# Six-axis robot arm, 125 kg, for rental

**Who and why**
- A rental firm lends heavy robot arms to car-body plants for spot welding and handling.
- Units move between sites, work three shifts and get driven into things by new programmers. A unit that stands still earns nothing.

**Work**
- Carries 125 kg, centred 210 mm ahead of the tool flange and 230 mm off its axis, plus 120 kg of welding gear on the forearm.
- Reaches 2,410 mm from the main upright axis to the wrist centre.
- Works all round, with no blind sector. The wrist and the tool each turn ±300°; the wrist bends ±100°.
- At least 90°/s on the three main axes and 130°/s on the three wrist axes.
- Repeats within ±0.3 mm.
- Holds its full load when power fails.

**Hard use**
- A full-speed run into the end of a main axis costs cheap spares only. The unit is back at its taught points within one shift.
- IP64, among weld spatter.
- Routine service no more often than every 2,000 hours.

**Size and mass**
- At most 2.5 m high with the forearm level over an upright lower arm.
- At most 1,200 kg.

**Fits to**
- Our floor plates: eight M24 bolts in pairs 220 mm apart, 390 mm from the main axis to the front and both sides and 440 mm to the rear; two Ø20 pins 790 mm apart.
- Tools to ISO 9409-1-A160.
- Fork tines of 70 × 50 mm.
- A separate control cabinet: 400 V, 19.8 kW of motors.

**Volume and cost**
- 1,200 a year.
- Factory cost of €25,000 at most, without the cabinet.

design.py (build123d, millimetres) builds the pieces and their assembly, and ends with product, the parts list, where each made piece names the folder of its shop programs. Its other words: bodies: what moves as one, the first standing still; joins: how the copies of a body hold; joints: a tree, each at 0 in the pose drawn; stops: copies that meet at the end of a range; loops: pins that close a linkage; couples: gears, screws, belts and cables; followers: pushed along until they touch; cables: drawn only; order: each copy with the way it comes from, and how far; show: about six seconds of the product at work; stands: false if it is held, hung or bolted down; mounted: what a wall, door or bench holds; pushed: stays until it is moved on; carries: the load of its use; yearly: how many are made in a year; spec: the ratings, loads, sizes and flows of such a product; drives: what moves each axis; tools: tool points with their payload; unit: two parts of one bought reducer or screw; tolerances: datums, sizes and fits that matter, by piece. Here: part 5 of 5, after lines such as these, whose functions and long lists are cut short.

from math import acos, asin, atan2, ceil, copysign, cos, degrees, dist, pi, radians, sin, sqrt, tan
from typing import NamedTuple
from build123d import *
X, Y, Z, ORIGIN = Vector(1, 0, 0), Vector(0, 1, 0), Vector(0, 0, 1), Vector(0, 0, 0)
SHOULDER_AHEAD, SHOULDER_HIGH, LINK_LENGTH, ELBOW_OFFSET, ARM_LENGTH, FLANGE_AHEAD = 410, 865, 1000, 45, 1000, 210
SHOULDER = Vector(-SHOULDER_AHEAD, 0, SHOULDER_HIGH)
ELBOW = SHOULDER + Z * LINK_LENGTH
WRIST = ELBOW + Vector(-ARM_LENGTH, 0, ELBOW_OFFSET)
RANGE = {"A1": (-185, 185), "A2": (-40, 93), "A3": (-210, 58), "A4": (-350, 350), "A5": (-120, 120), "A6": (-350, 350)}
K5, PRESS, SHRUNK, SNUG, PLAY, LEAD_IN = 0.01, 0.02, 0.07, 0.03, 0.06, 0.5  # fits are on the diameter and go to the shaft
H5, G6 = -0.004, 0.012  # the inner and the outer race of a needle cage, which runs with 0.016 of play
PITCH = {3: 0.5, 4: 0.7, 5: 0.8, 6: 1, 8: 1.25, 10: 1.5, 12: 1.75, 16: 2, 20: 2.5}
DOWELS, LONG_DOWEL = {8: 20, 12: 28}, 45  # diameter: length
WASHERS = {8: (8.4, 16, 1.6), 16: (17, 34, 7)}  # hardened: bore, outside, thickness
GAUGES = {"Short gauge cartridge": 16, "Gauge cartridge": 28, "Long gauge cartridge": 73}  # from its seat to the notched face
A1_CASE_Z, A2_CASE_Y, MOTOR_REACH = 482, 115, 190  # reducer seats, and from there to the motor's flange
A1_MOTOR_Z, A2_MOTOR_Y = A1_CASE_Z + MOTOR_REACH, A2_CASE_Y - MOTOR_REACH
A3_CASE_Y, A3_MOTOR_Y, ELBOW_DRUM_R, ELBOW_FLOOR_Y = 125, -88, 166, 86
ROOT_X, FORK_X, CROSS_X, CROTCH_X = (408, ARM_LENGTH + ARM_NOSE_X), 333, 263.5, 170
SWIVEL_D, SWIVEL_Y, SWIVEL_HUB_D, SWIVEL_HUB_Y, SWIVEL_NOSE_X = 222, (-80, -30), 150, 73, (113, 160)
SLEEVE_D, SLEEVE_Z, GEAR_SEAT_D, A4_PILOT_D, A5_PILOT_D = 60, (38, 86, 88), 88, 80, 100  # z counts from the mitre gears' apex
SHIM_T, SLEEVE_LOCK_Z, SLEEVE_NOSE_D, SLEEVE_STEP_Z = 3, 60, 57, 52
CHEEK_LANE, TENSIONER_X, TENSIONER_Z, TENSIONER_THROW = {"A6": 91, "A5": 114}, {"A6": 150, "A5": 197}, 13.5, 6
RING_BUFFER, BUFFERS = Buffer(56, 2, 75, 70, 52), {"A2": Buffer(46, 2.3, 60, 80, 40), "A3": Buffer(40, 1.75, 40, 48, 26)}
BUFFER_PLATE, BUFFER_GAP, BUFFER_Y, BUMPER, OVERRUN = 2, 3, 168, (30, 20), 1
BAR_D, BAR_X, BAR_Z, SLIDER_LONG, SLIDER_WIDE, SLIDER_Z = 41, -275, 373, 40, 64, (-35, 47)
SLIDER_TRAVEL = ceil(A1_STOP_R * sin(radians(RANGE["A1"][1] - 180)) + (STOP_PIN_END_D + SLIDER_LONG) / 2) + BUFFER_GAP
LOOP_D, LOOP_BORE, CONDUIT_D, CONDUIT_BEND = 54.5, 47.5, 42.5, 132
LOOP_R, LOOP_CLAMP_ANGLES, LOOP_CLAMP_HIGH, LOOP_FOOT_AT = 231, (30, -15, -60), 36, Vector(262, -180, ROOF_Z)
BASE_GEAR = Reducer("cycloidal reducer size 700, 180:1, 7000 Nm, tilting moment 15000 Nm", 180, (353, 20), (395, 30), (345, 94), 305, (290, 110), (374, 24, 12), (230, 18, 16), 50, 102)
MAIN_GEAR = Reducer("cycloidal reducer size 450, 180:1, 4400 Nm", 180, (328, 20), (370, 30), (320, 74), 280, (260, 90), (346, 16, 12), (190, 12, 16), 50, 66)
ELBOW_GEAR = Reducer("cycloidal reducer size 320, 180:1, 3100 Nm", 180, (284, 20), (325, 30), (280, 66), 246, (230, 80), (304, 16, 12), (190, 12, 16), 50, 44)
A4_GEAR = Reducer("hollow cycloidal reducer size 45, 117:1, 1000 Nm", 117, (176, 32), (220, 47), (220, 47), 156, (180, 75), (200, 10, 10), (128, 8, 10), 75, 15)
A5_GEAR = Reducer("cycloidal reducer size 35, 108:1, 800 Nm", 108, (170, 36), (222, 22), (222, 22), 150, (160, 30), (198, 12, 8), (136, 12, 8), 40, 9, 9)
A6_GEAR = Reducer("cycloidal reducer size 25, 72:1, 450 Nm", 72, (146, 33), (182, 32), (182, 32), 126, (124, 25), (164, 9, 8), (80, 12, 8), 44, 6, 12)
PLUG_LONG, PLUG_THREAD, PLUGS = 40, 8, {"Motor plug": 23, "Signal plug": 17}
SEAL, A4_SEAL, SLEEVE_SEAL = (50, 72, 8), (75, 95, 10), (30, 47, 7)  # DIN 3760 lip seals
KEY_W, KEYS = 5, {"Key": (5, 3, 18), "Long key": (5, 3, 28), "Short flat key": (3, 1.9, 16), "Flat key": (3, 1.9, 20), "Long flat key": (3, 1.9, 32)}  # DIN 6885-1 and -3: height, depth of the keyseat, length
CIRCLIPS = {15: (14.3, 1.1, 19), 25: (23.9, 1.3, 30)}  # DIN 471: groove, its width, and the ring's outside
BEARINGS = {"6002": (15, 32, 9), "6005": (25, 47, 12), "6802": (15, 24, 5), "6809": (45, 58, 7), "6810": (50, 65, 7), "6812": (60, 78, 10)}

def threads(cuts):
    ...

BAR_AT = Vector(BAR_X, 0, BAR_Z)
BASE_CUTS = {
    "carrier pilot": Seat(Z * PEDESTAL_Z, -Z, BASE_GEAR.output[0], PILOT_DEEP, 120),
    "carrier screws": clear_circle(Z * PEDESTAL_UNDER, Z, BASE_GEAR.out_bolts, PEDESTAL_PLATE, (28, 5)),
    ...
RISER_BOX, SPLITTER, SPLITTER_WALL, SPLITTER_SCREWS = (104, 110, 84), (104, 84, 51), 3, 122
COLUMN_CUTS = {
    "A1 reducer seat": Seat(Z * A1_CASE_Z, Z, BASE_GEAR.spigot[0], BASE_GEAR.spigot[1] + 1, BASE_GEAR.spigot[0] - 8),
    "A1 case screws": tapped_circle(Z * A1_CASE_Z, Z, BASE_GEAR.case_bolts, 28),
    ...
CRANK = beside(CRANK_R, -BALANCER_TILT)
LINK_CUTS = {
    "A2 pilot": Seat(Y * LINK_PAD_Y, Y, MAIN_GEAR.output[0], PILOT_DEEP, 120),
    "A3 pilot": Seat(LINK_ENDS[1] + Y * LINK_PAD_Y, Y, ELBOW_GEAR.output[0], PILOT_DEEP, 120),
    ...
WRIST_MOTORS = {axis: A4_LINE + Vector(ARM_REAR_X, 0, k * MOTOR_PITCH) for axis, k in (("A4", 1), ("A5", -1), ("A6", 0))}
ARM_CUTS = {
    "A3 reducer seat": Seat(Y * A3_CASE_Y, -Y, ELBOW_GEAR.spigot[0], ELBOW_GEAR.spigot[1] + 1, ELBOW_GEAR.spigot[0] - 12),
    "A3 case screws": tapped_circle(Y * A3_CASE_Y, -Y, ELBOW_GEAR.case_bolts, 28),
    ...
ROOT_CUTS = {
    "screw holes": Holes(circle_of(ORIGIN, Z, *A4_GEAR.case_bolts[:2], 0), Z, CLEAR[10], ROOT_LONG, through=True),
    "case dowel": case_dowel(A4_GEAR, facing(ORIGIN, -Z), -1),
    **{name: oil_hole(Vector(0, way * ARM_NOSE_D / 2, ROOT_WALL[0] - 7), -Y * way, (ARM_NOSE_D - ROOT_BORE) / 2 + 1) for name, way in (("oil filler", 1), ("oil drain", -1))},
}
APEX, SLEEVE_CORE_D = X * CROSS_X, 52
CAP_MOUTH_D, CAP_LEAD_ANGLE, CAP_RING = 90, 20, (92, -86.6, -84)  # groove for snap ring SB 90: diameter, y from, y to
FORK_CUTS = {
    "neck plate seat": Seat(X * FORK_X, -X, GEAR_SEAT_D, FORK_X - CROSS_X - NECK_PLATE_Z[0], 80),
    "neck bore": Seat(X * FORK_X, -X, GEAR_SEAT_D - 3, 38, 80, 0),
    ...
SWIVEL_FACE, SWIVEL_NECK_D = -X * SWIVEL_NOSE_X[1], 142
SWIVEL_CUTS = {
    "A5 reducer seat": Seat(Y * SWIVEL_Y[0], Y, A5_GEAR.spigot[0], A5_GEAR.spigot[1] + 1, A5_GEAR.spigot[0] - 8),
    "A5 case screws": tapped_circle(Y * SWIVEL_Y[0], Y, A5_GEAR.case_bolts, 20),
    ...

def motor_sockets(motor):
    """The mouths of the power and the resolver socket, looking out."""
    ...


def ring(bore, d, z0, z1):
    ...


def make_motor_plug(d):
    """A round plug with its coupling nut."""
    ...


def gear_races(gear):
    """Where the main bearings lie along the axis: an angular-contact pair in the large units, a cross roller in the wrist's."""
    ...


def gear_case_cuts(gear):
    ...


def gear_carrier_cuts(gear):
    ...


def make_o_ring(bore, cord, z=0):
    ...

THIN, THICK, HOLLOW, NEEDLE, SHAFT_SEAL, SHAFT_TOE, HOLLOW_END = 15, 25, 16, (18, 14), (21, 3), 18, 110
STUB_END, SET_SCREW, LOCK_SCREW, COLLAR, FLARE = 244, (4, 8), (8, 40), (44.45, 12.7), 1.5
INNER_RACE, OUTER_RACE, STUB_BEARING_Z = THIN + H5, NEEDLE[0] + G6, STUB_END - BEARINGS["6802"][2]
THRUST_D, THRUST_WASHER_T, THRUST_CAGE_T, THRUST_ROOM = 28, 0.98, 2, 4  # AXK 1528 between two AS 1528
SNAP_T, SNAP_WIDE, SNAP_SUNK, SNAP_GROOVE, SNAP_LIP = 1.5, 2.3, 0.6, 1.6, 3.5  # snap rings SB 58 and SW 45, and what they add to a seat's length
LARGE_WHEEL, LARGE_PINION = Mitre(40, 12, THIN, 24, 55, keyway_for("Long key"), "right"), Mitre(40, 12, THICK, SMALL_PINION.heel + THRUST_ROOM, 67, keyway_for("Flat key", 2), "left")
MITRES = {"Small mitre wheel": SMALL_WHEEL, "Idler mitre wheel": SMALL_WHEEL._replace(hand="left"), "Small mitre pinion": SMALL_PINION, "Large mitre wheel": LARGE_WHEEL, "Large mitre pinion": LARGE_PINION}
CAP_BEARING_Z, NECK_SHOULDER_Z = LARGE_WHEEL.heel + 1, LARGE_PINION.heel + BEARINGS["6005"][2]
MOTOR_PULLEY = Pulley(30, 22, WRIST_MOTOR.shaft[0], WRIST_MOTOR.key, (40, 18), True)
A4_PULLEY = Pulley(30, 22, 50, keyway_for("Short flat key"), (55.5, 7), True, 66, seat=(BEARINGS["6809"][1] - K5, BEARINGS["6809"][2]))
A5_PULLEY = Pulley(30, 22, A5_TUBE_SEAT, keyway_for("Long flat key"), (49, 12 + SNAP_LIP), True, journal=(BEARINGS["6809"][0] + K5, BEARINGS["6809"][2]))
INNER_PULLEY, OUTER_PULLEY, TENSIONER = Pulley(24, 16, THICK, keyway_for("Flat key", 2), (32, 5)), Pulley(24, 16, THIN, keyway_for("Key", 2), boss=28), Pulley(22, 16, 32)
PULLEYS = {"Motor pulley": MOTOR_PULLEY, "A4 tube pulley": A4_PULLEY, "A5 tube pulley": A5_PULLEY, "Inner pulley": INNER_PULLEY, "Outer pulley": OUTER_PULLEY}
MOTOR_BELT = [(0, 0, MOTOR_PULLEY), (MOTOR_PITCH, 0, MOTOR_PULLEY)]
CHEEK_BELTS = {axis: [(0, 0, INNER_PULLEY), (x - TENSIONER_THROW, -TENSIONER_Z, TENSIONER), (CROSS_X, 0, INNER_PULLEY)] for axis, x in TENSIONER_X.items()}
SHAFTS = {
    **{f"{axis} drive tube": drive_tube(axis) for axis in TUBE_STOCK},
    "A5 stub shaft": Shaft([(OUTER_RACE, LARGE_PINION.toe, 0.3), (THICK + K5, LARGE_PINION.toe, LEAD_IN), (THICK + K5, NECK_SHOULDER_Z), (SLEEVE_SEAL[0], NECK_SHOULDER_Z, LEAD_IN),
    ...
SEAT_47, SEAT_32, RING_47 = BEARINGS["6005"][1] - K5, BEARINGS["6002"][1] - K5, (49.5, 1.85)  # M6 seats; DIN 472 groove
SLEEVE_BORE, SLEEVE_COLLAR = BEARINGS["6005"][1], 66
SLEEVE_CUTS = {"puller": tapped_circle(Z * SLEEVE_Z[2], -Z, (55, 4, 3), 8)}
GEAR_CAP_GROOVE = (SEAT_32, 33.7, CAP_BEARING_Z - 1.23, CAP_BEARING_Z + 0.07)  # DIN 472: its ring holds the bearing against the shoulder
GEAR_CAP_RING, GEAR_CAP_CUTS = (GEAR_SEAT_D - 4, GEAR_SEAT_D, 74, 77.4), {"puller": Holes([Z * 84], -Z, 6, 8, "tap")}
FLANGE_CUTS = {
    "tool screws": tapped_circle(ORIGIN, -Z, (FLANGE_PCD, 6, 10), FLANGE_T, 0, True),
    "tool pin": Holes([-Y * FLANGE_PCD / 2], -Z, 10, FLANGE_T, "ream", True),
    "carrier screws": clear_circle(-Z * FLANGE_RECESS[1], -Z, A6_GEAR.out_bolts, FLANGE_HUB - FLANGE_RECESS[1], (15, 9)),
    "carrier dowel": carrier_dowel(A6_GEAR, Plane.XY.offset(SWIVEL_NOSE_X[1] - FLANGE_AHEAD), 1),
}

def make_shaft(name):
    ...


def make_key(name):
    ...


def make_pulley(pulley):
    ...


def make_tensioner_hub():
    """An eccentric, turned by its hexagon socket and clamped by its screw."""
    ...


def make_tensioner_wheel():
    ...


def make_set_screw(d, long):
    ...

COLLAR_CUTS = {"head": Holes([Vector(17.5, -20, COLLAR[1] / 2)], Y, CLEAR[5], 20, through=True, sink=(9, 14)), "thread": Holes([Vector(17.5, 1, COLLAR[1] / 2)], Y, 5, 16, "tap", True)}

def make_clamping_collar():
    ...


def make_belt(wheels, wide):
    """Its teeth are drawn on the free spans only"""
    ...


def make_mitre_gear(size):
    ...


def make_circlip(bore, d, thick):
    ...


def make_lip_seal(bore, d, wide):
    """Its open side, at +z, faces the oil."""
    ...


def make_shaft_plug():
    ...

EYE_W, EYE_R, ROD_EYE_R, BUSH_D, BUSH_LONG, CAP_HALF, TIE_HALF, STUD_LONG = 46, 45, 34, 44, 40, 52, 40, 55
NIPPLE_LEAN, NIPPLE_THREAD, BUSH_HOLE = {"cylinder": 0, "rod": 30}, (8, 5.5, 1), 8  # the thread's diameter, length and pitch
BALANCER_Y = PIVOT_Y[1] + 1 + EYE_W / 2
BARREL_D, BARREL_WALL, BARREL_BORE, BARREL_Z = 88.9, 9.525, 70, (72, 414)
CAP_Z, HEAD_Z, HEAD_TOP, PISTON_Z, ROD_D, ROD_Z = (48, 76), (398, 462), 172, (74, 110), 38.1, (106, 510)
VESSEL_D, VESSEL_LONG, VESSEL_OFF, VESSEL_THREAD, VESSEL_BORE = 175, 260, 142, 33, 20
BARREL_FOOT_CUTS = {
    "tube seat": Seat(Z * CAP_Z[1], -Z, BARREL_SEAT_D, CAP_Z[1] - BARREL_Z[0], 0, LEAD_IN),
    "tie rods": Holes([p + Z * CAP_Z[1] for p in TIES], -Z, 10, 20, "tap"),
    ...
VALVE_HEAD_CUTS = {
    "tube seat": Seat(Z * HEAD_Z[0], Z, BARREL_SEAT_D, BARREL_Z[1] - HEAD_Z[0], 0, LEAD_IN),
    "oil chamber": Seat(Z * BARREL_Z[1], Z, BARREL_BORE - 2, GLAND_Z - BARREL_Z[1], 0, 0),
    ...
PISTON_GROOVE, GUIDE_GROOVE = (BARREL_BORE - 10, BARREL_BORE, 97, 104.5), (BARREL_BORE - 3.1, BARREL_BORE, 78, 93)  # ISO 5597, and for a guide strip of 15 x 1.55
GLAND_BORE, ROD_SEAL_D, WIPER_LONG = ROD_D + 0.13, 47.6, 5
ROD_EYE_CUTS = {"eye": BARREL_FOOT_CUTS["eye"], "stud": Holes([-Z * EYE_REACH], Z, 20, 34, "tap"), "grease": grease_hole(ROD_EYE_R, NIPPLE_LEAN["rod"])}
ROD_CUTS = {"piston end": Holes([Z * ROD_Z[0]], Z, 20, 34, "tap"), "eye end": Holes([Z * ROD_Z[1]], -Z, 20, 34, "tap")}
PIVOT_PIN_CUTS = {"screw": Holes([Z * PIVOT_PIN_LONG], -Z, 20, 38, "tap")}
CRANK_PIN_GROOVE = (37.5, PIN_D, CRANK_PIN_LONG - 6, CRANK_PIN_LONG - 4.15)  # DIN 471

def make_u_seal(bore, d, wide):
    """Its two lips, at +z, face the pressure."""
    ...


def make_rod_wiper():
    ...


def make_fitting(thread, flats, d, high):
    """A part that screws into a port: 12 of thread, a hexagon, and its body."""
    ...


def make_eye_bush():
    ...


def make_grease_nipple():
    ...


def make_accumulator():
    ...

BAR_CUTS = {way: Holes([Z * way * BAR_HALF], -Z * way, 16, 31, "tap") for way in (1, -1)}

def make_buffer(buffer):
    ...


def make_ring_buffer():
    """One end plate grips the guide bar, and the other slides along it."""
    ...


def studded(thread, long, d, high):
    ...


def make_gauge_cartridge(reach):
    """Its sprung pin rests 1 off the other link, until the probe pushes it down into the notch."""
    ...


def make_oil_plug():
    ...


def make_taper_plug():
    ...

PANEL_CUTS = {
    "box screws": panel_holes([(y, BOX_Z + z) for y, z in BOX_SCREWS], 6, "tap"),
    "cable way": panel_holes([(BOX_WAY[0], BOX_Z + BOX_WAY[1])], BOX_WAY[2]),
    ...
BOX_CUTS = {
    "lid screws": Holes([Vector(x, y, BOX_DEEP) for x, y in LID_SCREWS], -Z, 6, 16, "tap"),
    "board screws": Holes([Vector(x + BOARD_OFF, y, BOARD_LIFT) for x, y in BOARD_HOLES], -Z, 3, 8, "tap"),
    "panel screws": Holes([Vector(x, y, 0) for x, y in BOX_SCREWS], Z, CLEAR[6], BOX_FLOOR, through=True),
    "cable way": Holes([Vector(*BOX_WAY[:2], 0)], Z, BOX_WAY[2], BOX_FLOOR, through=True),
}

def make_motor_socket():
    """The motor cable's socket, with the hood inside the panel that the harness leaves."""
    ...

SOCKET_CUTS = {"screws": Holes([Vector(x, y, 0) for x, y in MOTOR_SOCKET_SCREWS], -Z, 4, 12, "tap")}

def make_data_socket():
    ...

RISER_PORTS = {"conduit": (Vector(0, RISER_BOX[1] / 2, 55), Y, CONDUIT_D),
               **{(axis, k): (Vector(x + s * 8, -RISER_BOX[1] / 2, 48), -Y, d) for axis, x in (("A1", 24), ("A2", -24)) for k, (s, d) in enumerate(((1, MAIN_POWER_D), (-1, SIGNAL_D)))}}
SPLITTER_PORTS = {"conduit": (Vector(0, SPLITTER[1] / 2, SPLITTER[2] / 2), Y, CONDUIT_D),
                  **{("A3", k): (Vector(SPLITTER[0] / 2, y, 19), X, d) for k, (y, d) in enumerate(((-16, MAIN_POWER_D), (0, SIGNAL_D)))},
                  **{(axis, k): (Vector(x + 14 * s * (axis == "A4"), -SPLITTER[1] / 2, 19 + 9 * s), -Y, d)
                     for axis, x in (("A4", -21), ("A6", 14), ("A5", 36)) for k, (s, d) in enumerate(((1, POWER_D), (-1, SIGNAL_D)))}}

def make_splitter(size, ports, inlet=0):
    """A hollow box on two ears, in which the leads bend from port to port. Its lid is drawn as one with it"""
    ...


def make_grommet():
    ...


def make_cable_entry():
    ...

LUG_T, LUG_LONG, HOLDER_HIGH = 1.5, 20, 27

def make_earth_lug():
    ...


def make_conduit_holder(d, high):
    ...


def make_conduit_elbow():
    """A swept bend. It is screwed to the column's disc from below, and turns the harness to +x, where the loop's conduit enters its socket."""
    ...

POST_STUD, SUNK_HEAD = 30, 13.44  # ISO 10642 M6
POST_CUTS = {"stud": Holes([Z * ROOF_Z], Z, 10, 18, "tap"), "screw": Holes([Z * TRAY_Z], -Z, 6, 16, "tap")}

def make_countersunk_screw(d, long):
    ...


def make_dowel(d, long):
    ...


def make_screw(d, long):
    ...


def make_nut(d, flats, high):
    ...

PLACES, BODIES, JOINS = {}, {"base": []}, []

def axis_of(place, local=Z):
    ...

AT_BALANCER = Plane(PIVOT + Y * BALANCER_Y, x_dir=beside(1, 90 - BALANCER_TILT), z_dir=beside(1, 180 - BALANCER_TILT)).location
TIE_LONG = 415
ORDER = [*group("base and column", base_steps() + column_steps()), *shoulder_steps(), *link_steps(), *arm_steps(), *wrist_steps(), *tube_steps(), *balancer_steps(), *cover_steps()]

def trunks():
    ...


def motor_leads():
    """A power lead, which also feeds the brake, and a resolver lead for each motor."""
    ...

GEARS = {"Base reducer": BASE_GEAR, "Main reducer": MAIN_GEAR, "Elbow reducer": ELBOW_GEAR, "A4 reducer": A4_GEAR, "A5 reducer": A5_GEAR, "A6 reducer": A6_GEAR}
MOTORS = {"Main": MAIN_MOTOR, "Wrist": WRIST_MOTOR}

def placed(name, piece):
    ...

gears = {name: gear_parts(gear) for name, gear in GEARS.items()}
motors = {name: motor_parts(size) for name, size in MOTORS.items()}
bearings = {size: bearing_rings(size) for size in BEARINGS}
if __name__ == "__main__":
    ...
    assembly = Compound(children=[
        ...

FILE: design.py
        *placed("Hollow shaft", make_shaft("Hollow shaft")),  # Hollow shaft
        *placed("Motor pulley", make_pulley(MOTOR_PULLEY)),  # Motor pulley
        *placed("A4 tube pulley", make_pulley(A4_PULLEY)),  # A4 tube pulley
        *placed("A5 tube pulley", make_pulley(A5_PULLEY)),  # A5 tube pulley
        *placed("Inner pulley", make_pulley(INNER_PULLEY)),  # Inner pulley
        *placed("Outer pulley", make_pulley(OUTER_PULLEY)),  # Outer pulley
        *placed("Base reducer case", gears["Base reducer"]["case"]),  # Base reducer case
        *placed("Base reducer carrier", gears["Base reducer"]["carrier"]),  # Base reducer carrier
        *placed("Base reducer input gear", gears["Base reducer"]["input gear"]),  # Base reducer input gear
        *placed("Base reducer main bearing", gears["Base reducer"]["main bearing"]),  # Base reducer main bearing
        *placed("Base reducer lip seal", gears["Base reducer"]["lip seal"]),  # Base reducer lip seal
        *placed("Base reducer O-ring", gears["Base reducer"]["O-ring"]),  # Base reducer O-ring
        *placed("Main reducer case", gears["Main reducer"]["case"]),  # Main reducer case
        *placed("Main reducer carrier", gears["Main reducer"]["carrier"]),  # Main reducer carrier
        *placed("Main reducer input gear", gears["Main reducer"]["input gear"]),  # Main reducer input gear
        *placed("Main reducer main bearing", gears["Main reducer"]["main bearing"]),  # Main reducer main bearing
        *placed("Main reducer lip seal", gears["Main reducer"]["lip seal"]),  # Main reducer lip seal
        *placed("Main reducer O-ring", gears["Main reducer"]["O-ring"]),  # Main reducer O-ring
        *placed("Elbow reducer case", gears["Elbow reducer"]["case"]),  # Elbow reducer case
        *placed("Elbow reducer carrier", gears["Elbow reducer"]["carrier"]),  # Elbow reducer carrier
        *placed("Elbow reducer input gear", gears["Elbow reducer"]["input gear"]),  # Elbow reducer input gear
        *placed("Elbow reducer main bearing", gears["Elbow reducer"]["main bearing"]),  # Elbow reducer main bearing
        *placed("Elbow reducer lip seal", gears["Elbow reducer"]["lip seal"]),  # Elbow reducer lip seal
        *placed("Elbow reducer O-ring", gears["Elbow reducer"]["O-ring"]),  # Elbow reducer O-ring
        *placed("A4 reducer case", gears["A4 reducer"]["case"]),  # A4 reducer case
        *placed("A4 reducer carrier", gears["A4 reducer"]["carrier"]),  # A4 reducer carrier
        *placed("A4 reducer input gear", gears["A4 reducer"]["input gear"]),  # A4 reducer input gear
        *placed("A4 reducer main bearing", gears["A4 reducer"]["main bearing"]),  # A4 reducer main bearing
        *placed("A4 reducer lip seal", gears["A4 reducer"]["lip seal"]),  # A4 reducer lip seal
        *placed("A4 reducer O-ring", gears["A4 reducer"]["O-ring"]),  # A4 reducer O-ring
        *placed("A4 reducer inner seal", make_lip_seal(*A4_SEAL)),  # A4 reducer inner seal
        *placed("A5 reducer case", gears["A5 reducer"]["case"]),  # A5 reducer case
        *placed("A5 reducer carrier", gears["A5 reducer"]["carrier"]),  # A5 reducer carrier
        *placed("A5 reducer input gear", gears["A5 reducer"]["input gear"]),  # A5 reducer input gear
        *placed("A5 reducer main bearing", gears["A5 reducer"]["main bearing"]),  # A5 reducer main bearing
        *placed("A5 reducer lip seal", gears["A5 reducer"]["lip seal"]),  # A5 reducer lip seal
        *placed("A5 reducer O-ring", gears["A5 reducer"]["O-ring"]),  # A5 reducer O-ring
        *placed("A6 reducer case", gears["A6 reducer"]["case"]),  # A6 reducer case
        *placed("A6 reducer carrier", gears["A6 reducer"]["carrier"]),  # A6 reducer carrier
        *placed("A6 reducer input gear", gears["A6 reducer"]["input gear"]),  # A6 reducer input gear
        *placed("A6 reducer main bearing", gears["A6 reducer"]["main bearing"]),  # A6 reducer main bearing
        *placed("A6 reducer lip seal", gears["A6 reducer"]["lip seal"]),  # A6 reducer lip seal
        *placed("A6 reducer O-ring", gears["A6 reducer"]["O-ring"]),  # A6 reducer O-ring
        *placed("Main motor", motors["Main"]["motor"]),  # Main motor
        *placed("Main stator", motors["Main"]["stator"]),  # Main stator
        *placed("Main rotor", motors["Main"]["rotor"]),  # Main rotor
        *placed("Main brake", motors["Main"]["brake"]),  # Main brake
        *placed("Main resolver", motors["Main"]["resolver"]),  # Main resolver
        *placed("Wrist motor", motors["Wrist"]["motor"]),  # Wrist motor
        *placed("Wrist stator", motors["Wrist"]["stator"]),  # Wrist stator
        *placed("Wrist rotor", motors["Wrist"]["rotor"]),  # Wrist rotor
        *placed("Wrist brake", motors["Wrist"]["brake"]),  # Wrist brake
        *placed("Wrist resolver", motors["Wrist"]["resolver"]),  # Wrist resolver
        *placed("Bearing 6002 inner", bearings["6002"]["inner"]),  # Bearing 6002 inner
        *placed("Bearing 6002 outer", bearings["6002"]["outer"]),  # Bearing 6002 outer
        *placed("Bearing 6005 inner", bearings["6005"]["inner"]),  # Bearing 6005 inner
        *placed("Bearing 6005 outer", bearings["6005"]["outer"]),  # Bearing 6005 outer
        *placed("Bearing 6802 inner", bearings["6802"]["inner"]),  # Bearing 6802 inner
        *placed("Bearing 6802 outer", bearings["6802"]["outer"]),  # Bearing 6802 outer
        *placed("Bearing 6809 inner", bearings["6809"]["inner"]),  # Bearing 6809 inner
        *placed("Bearing 6809 outer", bearings["6809"]["outer"]),  # Bearing 6809 outer
        *placed("Bearing 6810 inner", bearings["6810"]["inner"]),  # Bearing 6810 inner
        *placed("Bearing 6810 outer", bearings["6810"]["outer"]),  # Bearing 6810 outer
        *placed("Bearing 6812 inner", bearings["6812"]["inner"]),  # Bearing 6812 inner
        *placed("Bearing 6812 outer", bearings["6812"]["outer"]),  # Bearing 6812 outer
        *placed("Needle cage", ring(THIN + G6, OUTER_RACE, 0.15, NEEDLE[1] - 0.15)),  # Needle cage
        *placed("Small mitre wheel", make_mitre_gear(MITRES["Small mitre wheel"])),  # Small mitre wheel
        *placed("Idler mitre wheel", make_mitre_gear(MITRES["Idler mitre wheel"])),  # Idler mitre wheel
        *placed("Small mitre pinion", make_mitre_gear(MITRES["Small mitre pinion"])),  # Small mitre pinion
        *placed("Large mitre wheel", make_mitre_gear(MITRES["Large mitre wheel"])),  # Large mitre wheel
        *placed("Large mitre pinion", make_mitre_gear(MITRES["Large mitre pinion"])),  # Large mitre pinion
        *placed("Motor belt", make_belt(MOTOR_BELT, 20)),  # Motor belt
        *placed("Wrist belt", make_belt(CHEEK_BELTS["A6"], 15)),  # Wrist belt
        *placed("Outer wrist belt", make_belt(CHEEK_BELTS["A5"], 15)),  # Outer wrist belt
        *placed("Tensioner hub", make_tensioner_hub()),  # Tensioner hub
        *placed("Tensioner wheel", make_tensioner_wheel()),  # Tensioner wheel
        *placed("Key", make_key("Key")),  # Key
        *placed("Short flat key", make_key("Short flat key")),  # Short flat key
        *placed("Flat key", make_key("Flat key")),  # Flat key
        *placed("Long key", make_key("Long key")),  # Long key
        *placed("Long flat key", make_key("Long flat key")),  # Long flat key
        *placed("Set screw", make_set_screw(*SET_SCREW)),  # Set screw
        *placed("Lock screw", make_set_screw(*LOCK_SCREW)),  # Lock screw
        *placed("Clamping collar", make_clamping_collar()),  # Clamping collar
        *placed("Sleeve shim", ring(SLEEVE_D + 0.2, SLEEVE_COLLAR, 0, SHIM_T)),  # Sleeve shim
        *placed("Wheel shim", ring(THIN + 0.1, 21, 0, CAP_BEARING_Z - LARGE_WHEEL.heel)),  # Wheel shim
        *placed("Shaft seal", ring(THIN - 0.4, SHAFT_SEAL[0] + SHRUNK, 0, SHAFT_SEAL[1])),  # Shaft seal
        *placed("Shaft plug", make_shaft_plug()),  # Shaft plug
        *placed("Circlip 47", make_circlip(41.5, RING_47[0], 1.75)),  # Circlip 47
        *placed("Circlip 90", make_circlip(85.2, CAP_RING[0], 2.5)),  # Circlip 90
        *placed("Circlip 32", make_circlip(27.3, GEAR_CAP_GROOVE[1], 1.2)),  # Circlip 32
        *placed("Circlip 45", make_circlip(A5_PULLEY.snap_groove[0], A5_PULLEY.snap_groove[0] + 2 * SNAP_WIDE, SNAP_T)),  # Circlip 45
        *placed("Circlip 58", make_circlip(A4_PULLEY.snap_groove[1] - 2 * SNAP_WIDE, A4_PULLEY.snap_groove[1], SNAP_T)),  # Circlip 58
        *placed("Thrust washer", ring(THIN + 0.1, THRUST_D, 0, THRUST_WASHER_T)),  # Thrust washer
        *placed("Thrust cage", ring(THIN + 0.1, THRUST_D, 0, THRUST_CAGE_T)),  # Thrust cage
        *placed("Stub shim", ring(THIN + 0.1, 18, 0, 1)),  # Stub shim
        *placed("Circlip 15", make_circlip(*CIRCLIPS[15][::2], 1)),  # Circlip 15
        *placed("Circlip 25", make_circlip(*CIRCLIPS[25][::2], 1.2)),  # Circlip 25
        *placed("Circlip 40", make_circlip(CRANK_PIN_GROOVE[0], 47, 1.75)),  # Circlip 40
        *placed("Input seal", make_lip_seal(*SEAL)),  # Input seal
        *placed("Root seal", make_lip_seal(*A4_SEAL)),  # Root seal
        *placed("Sleeve seal", make_lip_seal(*SLEEVE_SEAL)),  # Sleeve seal
        *placed("Sleeve O-ring", make_o_ring(53.5, 2)),  # Sleeve O-ring
        *placed("Cap O-ring", make_o_ring(84, 2.5)),  # Cap O-ring
        *placed("Tube O-ring", make_o_ring(80, 2.5)),  # Tube O-ring
        *placed("Piston seal", make_u_seal(*PISTON_GROOVE[:2], 7)),  # Piston seal
        *placed("Guide ring", make_circlip(GUIDE_GROOVE[0], BARREL_BORE - PLAY, 14.8)),  # Guide ring
        *placed("Rod seal", make_u_seal(ROD_D, ROD_SEAL_D, 6.35)),  # Rod seal
        *placed("Rod wiper", make_rod_wiper()),  # Rod wiper
        *placed("Gland O-ring", make_o_ring(52.5, 2)),  # Gland O-ring
        *placed("Rod end O-ring", make_o_ring(27, 2.5)),  # Rod end O-ring
        *placed("Accumulator", make_accumulator()),  # Accumulator
        *placed("Filling valve", make_fitting(20, 27, 17, 24)),  # Filling valve
        *placed("Pressure gauge", make_fitting(12, 17, 63, 36)),  # Pressure gauge
        *placed("Burst disc", make_fitting(12, 19, 16, 20)),  # Burst disc
        *placed("Breather", make_fitting(10, 13, 12, 14)),  # Breather
        *placed("Eye bush", make_eye_bush()),  # Eye bush
        *placed("Grease nipple", make_grease_nipple()),  # Grease nipple
        *placed("Eye stud", ring(0, 20, -STUD_LONG, 0)),  # Eye stud
        *placed("Ring buffer", make_ring_buffer()),  # Ring buffer
        *placed("Buffer", make_buffer(BUFFERS["A2"])),  # Buffer
        *placed("Elbow buffer", make_buffer(BUFFERS["A3"])),  # Elbow buffer
        *placed("Bumper", studded(8, 10, *BUMPER)),  # Bumper
        *placed("Gauge cartridge", make_gauge_cartridge(GAUGES["Gauge cartridge"])),  # Gauge cartridge
        *placed("Short gauge cartridge", make_gauge_cartridge(GAUGES["Short gauge cartridge"])),  # Short gauge cartridge
        *placed("Long gauge cartridge", make_gauge_cartridge(GAUGES["Long gauge cartridge"])),  # Long gauge cartridge
        *placed("Oil plug", make_oil_plug()),  # Oil plug
        *placed("Taper plug", make_taper_plug()),  # Taper plug
        *placed("Motor socket", make_motor_socket()),  # Motor socket
        *placed("Data socket", make_data_socket()),  # Data socket
        *placed("Socket nut", make_nut(25, 30, 4)),  # Socket nut
        *placed("Motor plug", make_motor_plug(PLUGS["Motor plug"])),  # Motor plug
        *placed("Signal plug", make_motor_plug(PLUGS["Signal plug"])),  # Signal plug
        *placed("Riser box", make_splitter(RISER_BOX, RISER_PORTS, LOOP_D + 12)),  # Riser box
        *placed("Harness splitter", make_splitter(SPLITTER, SPLITTER_PORTS)),  # Harness splitter
        *placed("Grommet", make_grommet()),  # Grommet
        *placed("Conduit holder", make_conduit_holder(CONDUIT_D, HOLDER_HIGH)),  # Conduit holder
        *placed("Loop clamp", make_conduit_holder(LOOP_D, LOOP_CLAMP_HIGH)),  # Loop clamp
        *placed("Conduit elbow", make_conduit_elbow()),  # Conduit elbow
        *placed("Post stud", ring(0, 10, -POST_STUD, 0)),  # Post stud
        *placed("Tray screw", make_countersunk_screw(6, 20)),  # Tray screw
        *placed("Cable entry", make_cable_entry()),  # Cable entry
        *placed("Earth lug", make_earth_lug()),  # Earth lug
        *placed("Sealing washer", ring(6.7, 11, 0, 1)),  # Sealing washer
        *placed("Tie rod", ring(0, 10, -TIE_LONG, 0)),  # Tie rod
        *placed("Nut M10", make_nut(10, 16, 8.4)),  # Nut M10

        *placed("Washer M8", ring(*WASHERS[8][:2], 0, WASHERS[8][2])),  # Washer M8
        *placed("Washer M16", ring(*WASHERS[16][:2], 0, WASHERS[16][2])),  # Washer M16
        *placed("Dowel 8x20", make_dowel(8, DOWELS[8])),  # Dowel 8x20
        *placed("Dowel 12x28", make_dowel(12, DOWELS[12])),  # Dowel 12x28
        *placed("Cheek dowel", make_dowel(8, LONG_DOWEL)),  # Cheek dowel
        *placed("Screw M3x8", make_screw(3, 8)),  # Screw M3x8
        *placed("Screw M4x8", make_screw(4, 8)),  # Screw M4x8
        *placed("Screw M4x16", make_screw(4, 16)),  # Screw M4x16
        *placed("Screw M5x12", make_screw(5, 12)),  # Screw M5x12
        *placed("Screw M5x16", make_screw(5, 16)),  # Screw M5x16
        *placed("Screw M6x8", make_screw(6, 8)),  # Screw M6x8
        *placed("Screw M6x12", make_screw(6, 12)),  # Screw M6x12
        *placed("Screw M6x16", make_screw(6, 16)),  # Screw M6x16
        *placed("Screw M6x25", make_screw(6, 25)),  # Screw M6x25
        *placed("Screw M8x20", make_screw(8, 20)),  # Screw M8x20
        *placed("Screw M8x25", make_screw(8, 25)),  # Screw M8x25
        *placed("Screw M8x30", make_screw(8, 30)),  # Screw M8x30
        *placed("Screw M8x35", make_screw(8, 35)),  # Screw M8x35
        *placed("Screw M8x40", make_screw(8, 40)),  # Screw M8x40
        *placed("Screw M10x30", make_screw(10, 30)),  # Screw M10x30
        *placed("Screw M10x120", make_screw(10, 120)),  # Screw M10x120
        *placed("Screw M10x170", make_screw(10, 170)),  # Screw M10x170
        *placed("Screw M12x25", make_screw(12, 25)),  # Screw M12x25
        *placed("Screw M12x35", make_screw(12, 35)),  # Screw M12x35
        *placed("Screw M12x55", make_screw(12, 55)),  # Screw M12x55
        *placed("Screw M16x50", make_screw(16, 50)),  # Screw M16x50
        *placed("Screw M16x55", make_screw(16, 55)),  # Screw M16x55
        *placed("Screw M20x40", make_screw(20, 40)),  # Screw M20x40
        *placed("Screw M20x180", make_screw(20, 180)),  # Screw M20x180
    ])

ORANGE, BLACK, STEEL = "#f26b0f paint", "black paint", "blackened steel"


def made(name, material, finish, cuts=None, **more):
    return {name: {"folder": name.lower().replace(" ", "_"), "material": material, "finish": finish, **({"threads": threads(cuts)} if cuts else {}), **more}}


def bought(name, what, material, finish, **more):
    return {name: {"bought": what, "material": material, "finish": finish, **more}}


def stud(d, long, pitch=None, start=0):
    return [{"male": True, "d": d, "pitch": pitch or PITCH[d], "from": (0, 0, -start), "to": (0, 0, -long)}]


def crush_tube(buffer):
    return "one-shot crash damper, steel crush tube {}x{}x{}, {} kN over {} mm".format(*buffer)


def gear_pieces(name, gear):
    parts = {"case": (0.32, "steel", ORANGE, gear_case_cuts(gear)), "carrier": (0.6, "steel", ORANGE, gear_carrier_cuts(gear)), "input gear": (0.026 if gear is BASE_GEAR else 0.04, "steel", "steel", {}),
             "main bearing": (0.036 / len(gear_races(gear)), "steel", "steel", {}), "lip seal": (0.002, "rubber NBR", "black rubber", {}), "O-ring": (0.0002, "rubber NBR", "black rubber", {})}
    if gear is A4_GEAR:
        parts["inner seal"] = (0.002, "rubber FKM", "black rubber", {})
    return {f"{name} {part}": {"bought": gear.name, "material": material, "finish": finish, "grams": round(1000 * share * gear.kg), "threads": threads(cuts)} for part, (share, material, finish, cuts) in parts.items()}


def plug_thread(socket, d, male):
    return {"male": male, "d": d, "pitch": 1, "from": tuple(socket.origin), "to": tuple(socket.origin + socket.z_dir * PLUG_THREAD)}


def motor_pieces(name, size):
    parts = {"motor": (0.34, "aluminium", BLACK), "stator": (0.36, "steel", "copper"), "rotor": (0.19, "steel", "steel"), "brake": (0.1, "steel", STEEL), "resolver": (0.01, "steel", "brass")}
    return {f"{name} {part}": {"bought": size.name, "material": material, "finish": finish, "grams": round(1000 * share * size.kg),
                               "threads": [plug_thread(socket, d, True) for socket, d in zip(motor_sockets(size), PLUGS.values()) if part == "motor"]} for part, (share, material, finish) in parts.items()}


def hinge(name, on, moves, at, axis):
    return {"name": name, "type": "hinge", "on": on, "moves": moves, "at": tuple(at), "axis": tuple(axis), **({"range": RANGE[name]} if name in RANGE else {})}


product = {
    "name": "Six-axis industrial robot, 125 kg",
    "yearly": 1200,
    "pieces": {
        **made("Base frame", "ductile iron", ORANGE, BASE_CUTS),
        # Column, link arm, arm and the three wrist housings are of A356-T6; the heat treatment counts as part of the casting
        **made("Column", "aluminium A356", ORANGE, COLUMN_CUTS),
        **made("Link arm", "aluminium A356", ORANGE, LINK_CUTS),
        **made("Arm", "aluminium A356", ORANGE, ARM_CUTS),
        **made("Wrist root", "aluminium A356", ORANGE, ROOT_CUTS),
        **made("Wrist fork", "aluminium A356", ORANGE, FORK_CUTS),
        **made("Swivel housing", "aluminium A356", ORANGE, SWIVEL_CUTS),
        **made("Belt cover", "aluminium A356", ORANGE),
        **made("Tool flange", "alloy steel 42CrMo4", STEEL, FLANGE_CUTS),
        **made("Base cover", "steel DC01", BLACK),
        **made("Plug panel", "mild steel S235", BLACK, PANEL_CUTS),
        **made("Link cover", "aluminium 5052-H32", ORANGE),
        **made("Connection box", "aluminium A356", BLACK, BOX_CUTS),
        **made("Box lid", "aluminium A356", BLACK),
        **made("Box gasket", "foam", "black rubber"),
        **made("Cover gasket", "rubber NBR", "black rubber"),
        **made("Hatch gasket", "rubber NBR", "black rubber"),
        **made("Resolver board", "FR4", "green plastic"),
        **{key: value for name in SHAFTS for key, value in made(name, "alloy steel 42CrMo4", "steel").items()},
        **{key: value for name in ("Motor pulley", "A5 tube pulley") for key, value in made(name, "aluminium 7075-T6", "aluminium", PULLEYS[name].cuts).items()},
        **made("A4 tube pulley", "steel C45", STEEL, A4_PULLEY.cuts),  # of steel, so that its bearing stays tight when warm
        **made("Inner pulley", "steel C45", STEEL),
        **made("Outer pulley", "steel C45", STEEL),
        **made("Bearing retainer", "mild steel S235", "zinc steel"),
        **made("Nose plate", "aluminium 5052-H32", ORANGE),
        **made("Loop tray", "aluminium 5052-H32", "aluminium"),
        **made("Tray post", "aluminium 6061-T6", "aluminium", POST_CUTS),
        **made("Bearing sleeve", "steel C45", "steel", SLEEVE_CUTS),
        **made("Neck plate", "aluminium 6061-T6", "aluminium"),
        **made("Gear cap", "aluminium 6061-T6", ORANGE, GEAR_CAP_CUTS),
        **made("Centring cap", "aluminium 6061-T6", ORANGE),
        **made("Arm cap", "aluminium 6061-T6", ORANGE),
        **made("Cylinder foot", "ductile iron", BLACK, BARREL_FOOT_CUTS),
        **made("Cylinder tube", "structural steel S355", BLACK),
        **made("Valve head", "structural steel S355", BLACK, VALVE_HEAD_CUTS),
        **made("Piston", "aluminium 7075-T6", "aluminium"),
        **made("Piston rod", "hardened shaft steel", "chrome", ROD_CUTS),
        **made("Rod gland", "phosphor bronze", "bronze"),
        **made("Rod eye", "ductile iron", BLACK, ROD_EYE_CUTS),
        **made("Pivot pin", "alloy steel 42CrMo4", STEEL, PIVOT_PIN_CUTS),
        **made("Pivot disc", "steel C45", STEEL),
        **made("Crank pin", "alloy steel 42CrMo4", STEEL),
        **made("Stop pin", "alloy steel 42CrMo4", STEEL),
        **made("Guide bar", "alloy steel 42CrMo4", "steel", BAR_CUTS),
        **made("Stop slider", "alloy steel 42CrMo4", STEEL),
        **{key: value for name, gear in GEARS.items() for key, value in gear_pieces(name, gear).items()},
        **{key: value for name, size in MOTORS.items() for key, value in motor_pieces(name, size).items()},
        # All ball bearings are the sealed kind, 2RS; their seals are drawn as one with the outer ring
        **{f"Bearing {size} {part}": {"bought": f"BEARING {size}" if size < "6100" else f"ball bearing {size}-2RS", "material": "steel", "finish": "steel"} for size in BEARINGS for part in ("inner", "outer")},
        **bought("Needle cage", "needle roller bearing K15x18x14", "steel", "steel"),
        **{name: {"bought": f"hardened spiral mitre gear module 2, {size.teeth} teeth, {size.hand} hand, bore {size.bore} H7", "material": "steel", "finish": "steel"} for name, size in MITRES.items()},
        **bought("Motor belt", "toothed belt HTD 560-8M-20", "rubber CR", "black rubber"),
        **bought("Wrist belt", "toothed belt HTD 720-8M-15, aramid cord, for A6", "rubber CR", "black rubber"),
        **bought("Outer wrist belt", "toothed belt HTD 720-8M-15, aramid cord, for A5", "rubber CR", "black rubber"),
        **{f"Tensioner {part}": {"bought": "eccentric belt tensioner, idler 8M 22 teeth on a sealed ball bearing", "material": "steel", "finish": "steel"} for part in ("hub", "wheel")},
        **{name: {"bought": f"parallel key DIN 6885-{1 if high == KEY_W else 3} {KEY_W}x{high}x{long}", "material": "steel", "finish": "steel"} for name, (high, _, long) in KEYS.items()},
        **bought("Clamping collar", "one-piece clamping collar, 1 inch bore", "steel", STEEL, threads=threads(COLLAR_CUTS)),
        **bought("Sleeve shim", "laminated shim ring 60x66x3, peeled to suit", "steel", "steel"),
        **bought("Wheel shim", "shim ring DIN 988 15x21x1, picked to suit", "steel", "steel"),
        **bought("Shaft seal", "lip seal G 15x21x3", "rubber NBR", "black rubber"),
        **bought("Shaft plug", "cup plug DIN 443 18", "steel", "zinc steel"),
        **bought("Circlip 25", "circlip DIN 471 25x1.2", "spring steel", STEEL, flexible=True),
        **bought("Circlip 47", "circlip DIN 472 47x1.75", "spring steel", STEEL, flexible=True),
        **bought("Circlip 90", "circlip SB 90x2.5", "spring steel", STEEL, flexible=True),
        **bought("Circlip 32", "circlip DIN 472 32x1.2", "spring steel", STEEL, flexible=True),
        **bought("Circlip 45", "circlip SW 45x1.5", "spring steel", STEEL, flexible=True),
        **bought("Circlip 58", "circlip SB 58x1.5", "spring steel", STEEL, flexible=True),
        **bought("Thrust washer", "thrust washer AS 1528", "steel", "steel"),
        **bought("Thrust cage", "axial needle roller cage AXK 1528", "steel", "steel"),
        **bought("Stub shim", "shim ring 15x18x1, picked to leave the thrust cage no play", "steel", "steel"),
        **bought("Circlip 15", "circlip DIN 471 15x1", "spring steel", STEEL, flexible=True),
        **bought("Circlip 40", "circlip DIN 471 40x1.75", "spring steel", STEEL, flexible=True),
        **bought("Input seal", "radial lip seal DIN 3760 50x72x8", "rubber FKM", "black rubber"),
        **bought("Root seal", "radial lip seal DIN 3760 75x95x10", "rubber FKM", "black rubber"),
        **bought("Sleeve seal", "radial lip seal DIN 3760 30x47x7", "rubber FKM", "black rubber"),
        **bought("Sleeve O-ring", "ORING 53.5x2", "rubber NBR", "black rubber"),
        **bought("Cap O-ring", "ORING 84x2.5", "rubber NBR", "black rubber"),
        **bought("Tube O-ring", "ORING 80x2.5", "rubber NBR", "black rubber"),
        **bought("Piston seal", "hydraulic piston lip seal ISO 5597 70x60x7", "TPU", "blue plastic"),
        **bought("Guide ring", "split guide ring 70, of strip 15x1.55, PTFE with bronze", "PTFE", "brown plastic", flexible=True),
        **bought("Rod seal", "hydraulic rod lip seal 38.1x47.6x6.35", "TPU", "blue plastic"),
        **bought("Rod wiper", "press-in wiper lip seal 38.1x47.6x5", "TPU", "blue plastic"),
        **bought("Gland O-ring", "ORING 52.5x2", "rubber NBR", "black rubber"),
        **bought("Rod end O-ring", "ORING 27x2.5", "rubber NBR", "black rubber"),
        **bought("Accumulator", "diaphragm accumulator 3.5 l, 250 bar, nitrogen, with sealed M33x2 fitting", "steel", BLACK, grams=11000, threads=stud(VESSEL_THREAD, 12, 2)),
        **bought("Filling valve", "self-sealing coupling M20x1.5 with cap, 400 bar, to fill, bleed and drain oil under pressure", "steel", "zinc steel", threads=stud(20, 12, 1.5)),
        **bought("Pressure gauge", "glycerine pressure gauge 63, 0 to 160 bar, sealed M12x1.5 at the back", "stainless steel", "steel", grams=220, threads=stud(12, 12, 1.5)),
        **bought("Burst disc", "burst disc plug 160 bar, sealed M12x1.5", "steel", "zinc steel", threads=stud(12, 12, 1.5)),
        **bought("Breather", "breather filter M10x1, 10 micron, water-repellent", "brass", "brass", threads=stud(10, 12, 1)),
        **bought("Eye bush", "POM-lined plain bush ISO 3547 40x44x40, with grease pockets and hole", "steel", "bronze"),
        **bought("Grease nipple", "grease nipple DIN 71412 A M8x1", "steel", "zinc steel", threads=stud(*NIPPLE_THREAD)),
        **bought("Ring buffer", crush_tube(RING_BUFFER) + f", for a {BAR_D} bar", "steel", STEEL),
        **bought("Buffer", crush_tube(BUFFERS["A2"]) + ", with M8 stud", "steel", STEEL, threads=stud(8, 10)),
        **bought("Elbow buffer", crush_tube(BUFFERS["A3"]) + ", with M8 stud", "steel", STEEL, threads=stud(8, 10)),
        **bought("Bumper", "polyurethane bumper 30x20 with M8 stud", "TPU", "black rubber", threads=stud(8, 10)),
        **{name: {"bought": f"mastering gauge cartridge M8 with cap, reach {reach}", "material": "steel", "finish": "steel", "threads": stud(8, 8)} for name, reach in GAUGES.items()},
        **bought("Oil plug", "screw plug DIN 908 M20x1.5 with seal", "steel", "zinc steel", threads=stud(20, 14, 1.5)),
        **bought("Taper plug", "taper screw plug DIN 906 M10x1", "steel", ORANGE, threads=stud(10, 9, 1, 1)),
        **bought("Motor socket", "heavy-duty connector size 24B, 500 V 35 A, with hood", "aluminium", "dark grey paint", grams=600, threads=threads(SOCKET_CUTS)),
        **bought("Data socket", "M23 panel socket, 17 poles", "brass", "nickel", threads=stud(25, 18, 1.5)),
        **bought("Socket nut", "lock nut M25x1.5", "brass", "nickel", threads=[{"male": False, "d": 25, "pitch": 1.5, "from": (0, 0, 0), "to": (0, 0, 4)}]),
        **bought("Motor plug", "keyed M23 power plug, 6 poles, 630 V 30 A", "zinc", BLACK, grams=60, threads=[plug_thread(Plane.XY, PLUGS["Motor plug"], False)]),
        **bought("Signal plug", "keyed M17 signal plug, 12 poles, screened", "zinc", BLACK, grams=35, threads=[plug_thread(Plane.XY, PLUGS["Signal plug"], False)]),
        **bought("Riser box", "conduit distributor box IP65, bottom entry, with sealed outlets for conduit size 36 and four leads", "PA6", "black plastic"),
        **bought("Harness splitter", "conduit distributor box IP65, with sealed ports for conduit size 36 and eight leads", "PA6", "black plastic", grams=250),
        **bought("Grommet", "grommet for conduit size 36 in a 56 hole", "rubber NBR", "black rubber"),
        **bought("Conduit holder", "conduit holder size 36 with M8 stud", "PA6", "black plastic", threads=stud(8, 10)),
        **bought("Loop clamp", "conduit holder size 48 with M8 stud", "PA6", "black plastic", threads=stud(8, 10)),
        **bought("Conduit elbow", "flanged swept conduit elbow size 48, radius 64, for an 84 hole", "PA6", "black plastic"),
        **bought("Cable entry", "split cable grommet IP65 for a 30 hole, one cable of 8 and six of 6", "rubber NBR", "black rubber"),
        **bought("Earth lug", "toothed ring terminal M6, 4 mm2", "copper", "tin"),
        **bought("Sealing washer", "bonded washer 6.7x11x1", "steel", "zinc steel"),
        **bought("Washer M8", "hardened washer 8.4x16x1.6, 300 HV", "steel", STEEL),
        **bought("Washer M16", "hardened washer 17x34x7, 300 HV", "steel", STEEL),
        **bought("Cheek dowel", f"dowel pin with puller thread ISO 8735 8x{LONG_DOWEL}", "steel", "steel"),
        **{f"Dowel {d}x{long}": {"bought": f"ISO2338 {d}x{long}"} for d, long in DOWELS.items()},
        "Set screw": {"bought": "ISO4026 M{}x{}".format(*SET_SCREW)},
        "Lock screw": {"bought": "ISO4026 M{}x{}".format(*LOCK_SCREW)},
        "Tray screw": {"bought": "ISO10642 M6x20"},
        "Post stud": {"bought": f"ROD M10x{POST_STUD}"},
        "Eye stud": {"bought": f"ROD M20x{STUD_LONG}"},
        "Tie rod": {"bought": f"ROD M10x{TIE_LONG}"},
        "Nut M10": {"bought": "ISO4032 M10"},
        **{name: {"bought": "ISO4762 " + name.split()[1]} for name in PLACES if name.startswith("Screw ")},
    },
    "bodies": BODIES,
    "joins": JOINS,
    # The plug panel carries A1's zero notch. It is screwed down first; then both dowel holes are reamed through it into the base
    "tolerances": {"together": [["Base frame", "Plug panel"]]},
    "joints": [
        hinge("A1", "base", "column", Z * A1_CASE_Z, -Z),
        hinge("A2", "column", "link arm", SHOULDER + Y * A2_CASE_Y, -Y),
        hinge("A3", "link arm", "arm", ELBOW + Y * A3_CASE_Y, -Y),
        hinge("A4", "arm", "fork", WRIST + X * ROOT_X[0], X),
        hinge("A5", "fork", "swivel", WRIST, -Y),
        hinge("A6", "swivel", "flange", WRIST + SWIVEL_FACE, X),
        hinge("A1 rotor", "column", "A1 rotor", Z * A1_MOTOR_Z, -Z),
        hinge("A2 rotor", "column", "A2 rotor", SHOULDER + Y * A2_MOTOR_Y, -Y),
        hinge("A3 rotor", "arm", "A3 rotor", ELBOW + Y * A3_MOTOR_Y, -Y),
        hinge("A4 shaft", "arm", "A4 shaft", WRIST + X * ROOT_X[0], X),
        hinge("A4 rotor", "arm", "A4 rotor", ELBOW + WRIST_MOTORS["A4"], X),
        hinge("A5 input", "swivel", "A5 input", WRIST + Y * SWIVEL_Y[0], -Y),
        hinge("A5 cross shaft", "fork", "A5 cross shaft", WRIST + APEX - Y * 60, -Y),
        hinge("A5 shaft", "fork", "A5 shaft", WRIST + APEX + X * 62, X),
        hinge("A5 rotor", "arm", "A5 rotor", ELBOW + WRIST_MOTORS["A5"], X),
        hinge("A6 input", "swivel", "A6 input", WRIST - X * 62, X),
        hinge("A6 idler", "swivel", "A6 idler", WRIST + Y * 62, -Y),
        hinge("A6 cross shaft", "fork", "A6 cross shaft", WRIST + APEX + Y * 62, -Y),
        hinge("A6 shaft", "fork", "A6 shaft", WRIST + APEX + X * 62, X),
        *(hinge(f"{axis} tensioner", "fork", f"{axis} tensioner", WRIST + Vector(x - TENSIONER_THROW, CHEEK_LANE[axis] + TENSIONER.wide / 2, TENSIONER_Z), -Y) for axis, x in TENSIONER_X.items()),
        hinge("balancer swing", "column", "cylinder", AT_BALANCER.position, Y),
        {"name": "balancer stroke", "type": "slide", "on": "cylinder", "moves": "rod", "at": tuple(AT_BALANCER.position), "axis": tuple(axis_of(AT_BALANCER)),
         "range": (BARREL_Z[0] - PISTON_Z[0], BARREL_Z[1] - PISTON_Z[1])},
        {"name": "trailing stop", "type": "slide", "on": "base", "moves": "trailing stop", "at": tuple(BAR_AT), "axis": (0, 1, 0), "range": (-SLIDER_TRAVEL, SLIDER_TRAVEL)},
    ],
    "loops": [{"between": ["rod", "link arm"], "at": tuple(SHOULDER + CRANK + Y * BALANCER_Y), "axis": (0, 1, 0)}],
    "followers": [{"joint": "trailing stop", "between": ["Stop slider-1", "Stop pin-1"], "pushed": True}],
    "stops": [
        {"joint": "trailing stop", "at": SLIDER_TRAVEL, "between": ["Stop slider-1", "Ring buffer-1"]},
        {"joint": "trailing stop", "at": -SLIDER_TRAVEL, "between": ["Stop slider-1", "Ring buffer-2"]},
        {"joint": "A2", "at": RANGE["A2"][0] - OVERRUN, "between": ["Buffer-1", "Column-1"]},
        {"joint": "A2", "at": RANGE["A2"][1] + OVERRUN, "between": ["Buffer-2", "Column-1"]},
        {"joint": "A3", "at": RANGE["A3"][0] - OVERRUN, "between": ["Arm-1", "Elbow buffer-2"]},
        {"joint": "A3", "at": RANGE["A3"][1] + OVERRUN, "between": ["Arm-1", "Elbow buffer-1"]},
        {"joint": "A5", "at": RANGE["A5"][0], "between": ["Swivel housing-1", "Bumper-1"]},
        {"joint": "A5", "at": RANGE["A5"][1], "between": ["Swivel housing-1", "Bumper-2"]},
    ],
    "couples": [
        {"follows": "A1 rotor", "drive": "A1", "ratio": -BASE_GEAR.ratio, "between": ["Base reducer input gear-1", "Base reducer carrier-1"], "unit": True},
        {"follows": "A2 rotor", "drive": "A2", "ratio": MAIN_GEAR.ratio, "between": ["Main reducer input gear-1", "Main reducer carrier-1"], "unit": True},
        {"follows": "A3 rotor", "drive": "A3", "ratio": -ELBOW_GEAR.ratio, "between": ["Elbow reducer input gear-1", "Elbow reducer carrier-1"], "unit": True},
        {"follows": "A4 shaft", "drive": "A4", "ratio": -A4_GEAR.ratio, "between": ["A4 reducer input gear-1", "A4 reducer carrier-1"], "unit": True},
        {"follows": "A4 rotor", "drive": "A4 shaft", "between": ["Motor pulley-1", "A4 tube pulley-1"], "belt": "Motor belt-1"},
        {"follows": "A5 input", "drive": "A5", "ratio": A5_GEAR.ratio, "between": ["A5 reducer input gear-1", "A5 reducer carrier-1"], "unit": True},
        {"follows": "A5 cross shaft", "drive": "A5 input", "between": ["Outer pulley-1", "Outer pulley-2"], "belt": "Outer wrist belt-1"},
        {"follows": "A5 tensioner", "drive": "A5 input", "between": ["Tensioner wheel-2", "Outer pulley-2"], "belt": "Outer wrist belt-1"},
        {"follows": "A5 shaft", "drive": "A5 cross shaft", "ratio": -1, "between": ["Large mitre pinion-1", "Large mitre wheel-1"]},
        {"follows": "A5 rotor", "drive": "A5 shaft", "between": ["Motor pulley-2", "A5 tube pulley-1"], "belt": "Motor belt-2"},
        {"follows": "A6 input", "drive": "A6", "ratio": -A6_GEAR.ratio, "between": ["A6 reducer input gear-1", "A6 reducer carrier-1"], "unit": True},
        {"follows": "A6 idler", "drive": "A6 input", "ratio": -1, "between": ["Idler mitre wheel-1", "Small mitre wheel-2"]},
        {"follows": "A6 cross shaft", "drive": "A6 idler", "between": ["Inner pulley-1", "Inner pulley-2"], "belt": "Wrist belt-1"},
        {"follows": "A6 tensioner", "drive": "A6 idler", "between": ["Tensioner wheel-1", "Inner pulley-2"], "belt": "Wrist belt-1"},
        {"follows": "A6 shaft", "drive": "A6 cross shaft", "ratio": 1, "between": ["Small mitre pinion-1", "Small mitre wheel-1"]},
    ],
    # Rated: the motor's lasting torque at standstill times the ratio, less 15% of losses, and no more than the reducer bears. Peak: 2 to 2.5 times that.
    # Stretched out with the payload at its load point and the extra load, A2 is asked 7500 Nm. The counterbalance takes 4830; should it fail, the brake holds 8640.
    # In the worst pose, empty or loaded, settled or just after a quick stroke, A2's motor holds 2440 Nm, and 2660 with the whole extra load.
    # Gas that is 10 K off its charging temperature adds up to 170 Nm; at rest the gear's friction helps, and the motor's 18 Nm hold 3240.
    # The other motors hold up to 2460 Nm on A3, 610 on A4 and A5, and 280 on A6.
    # At top speed, which no move keeps for more than 5 s, the lasting torque is a fifth less, and the drives draw on their peak.
    "drives": [
        {"joint": "A1", "by": ["Main stator-1", "Main rotor-1"], "rated": 2750, "peak": 6000, "speed": 100, "brake": True},
        {"joint": "A2", "by": ["Main stator-2", "Main rotor-2"], "rated": 2750, "peak": 6900, "speed": 100, "brake": True},
        {"joint": "A3", "by": ["Main stator-3", "Main rotor-3"], "rated": 2750, "peak": 6000, "speed": 100, "brake": True},
        {"joint": "A4", "by": ["Wrist stator-1", "Wrist rotor-1"], "rated": 790, "peak": 1600, "speed": 154, "brake": True},
        {"joint": "A5", "by": ["Wrist stator-2", "Wrist rotor-2"], "rated": 730, "peak": 1500, "speed": 167, "brake": True, "with": "A4"},
        {"joint": "A6", "by": ["Wrist stator-3", "Wrist rotor-3"], "rated": 450, "peak": 1000, "speed": 251, "brake": True, "with": "A4"},  # and with A5
    ],
    "tools": [{"on": "Tool flange-1", "at": tuple(WRIST - X * FLANGE_AHEAD), "payload_kg": 125}],
    # Supply, all from the control cabinet, which is left out:
    #   motor socket: six drives, 3 x 400 V; A1 to A3 11 A rated and 28 A peak on 4 mm2, A4 to A6 5 A and 11 A on 1.5 mm2; earth
    #   (six circuits in one conduit at 40 C bear 13.7 A on 4 mm2 and 7.7 A on 1.5 mm2, by IEC 60204-1)
    #   motor socket: brake output, 24 V 6 A, to the six spring-applied brakes by two cores of each power lead
    #   data socket: 24 V 0.5 A to the resolver board, which has a 1 A fuse and makes 12 V, 5 V and 3.3 V; RS-422 both ways
    # The board excites and reads the six resolvers and winding thermistors by screened twisted pairs. Each motor's power cores have a screen of their own.
    # The emergency stop on the pendant opens the cabinet's two contactors: drives and brake output are cut, and the brakes close.
    "cables": trunks() + motor_leads(),
    "order": ORDER,
    "show": [
        {"move": {"A1": -45, "A2": 42, "A3": -5, "A5": 53, "A6": 90}, "seconds": 1.4},
        {"move": {"A1": 0, "A2": -28, "A3": 5, "A4": 90, "A5": -70, "A6": -90}, "seconds": 1.6},
        {"move": {"A1": 65, "A2": 35, "A3": -30, "A4": 0, "A5": 85, "A6": 180}, "seconds": 1.6},
        {"move": {"A1": 0, "A2": 0, "A3": 0, "A4": 0, "A5": 0, "A6": 0}, "seconds": 1.4},
    ],
    "carries": [{"on": ["Tool flange-1"], "newtons": 1230}, {"on": ["Arm-1"], "newtons": 1180}],
    "stands": False,
    "mounted": ["Base frame-1"],
    "spec": {"grams": 975000, "size": [2107, None, 2218], "mates": [["Tool flange-1", "PCD 160"]], "volts": 400, "watts": 19800, "ip": 64, "loads": [{"in": "Cylinder tube-1", "bar": 120}],
             "flows": [{"of": "oil", "bar": 120, "in": tuple((AT_BALANCER * Pos((ROD_D + BARREL_BORE) / 4, 0, BARREL_Z[1] - 30)).position), "out": tuple((AT_BALANCER * Pos(VESSEL_OFF, 0, HEAD_Z[0] - 60)).position), "bore": 16}]},
}
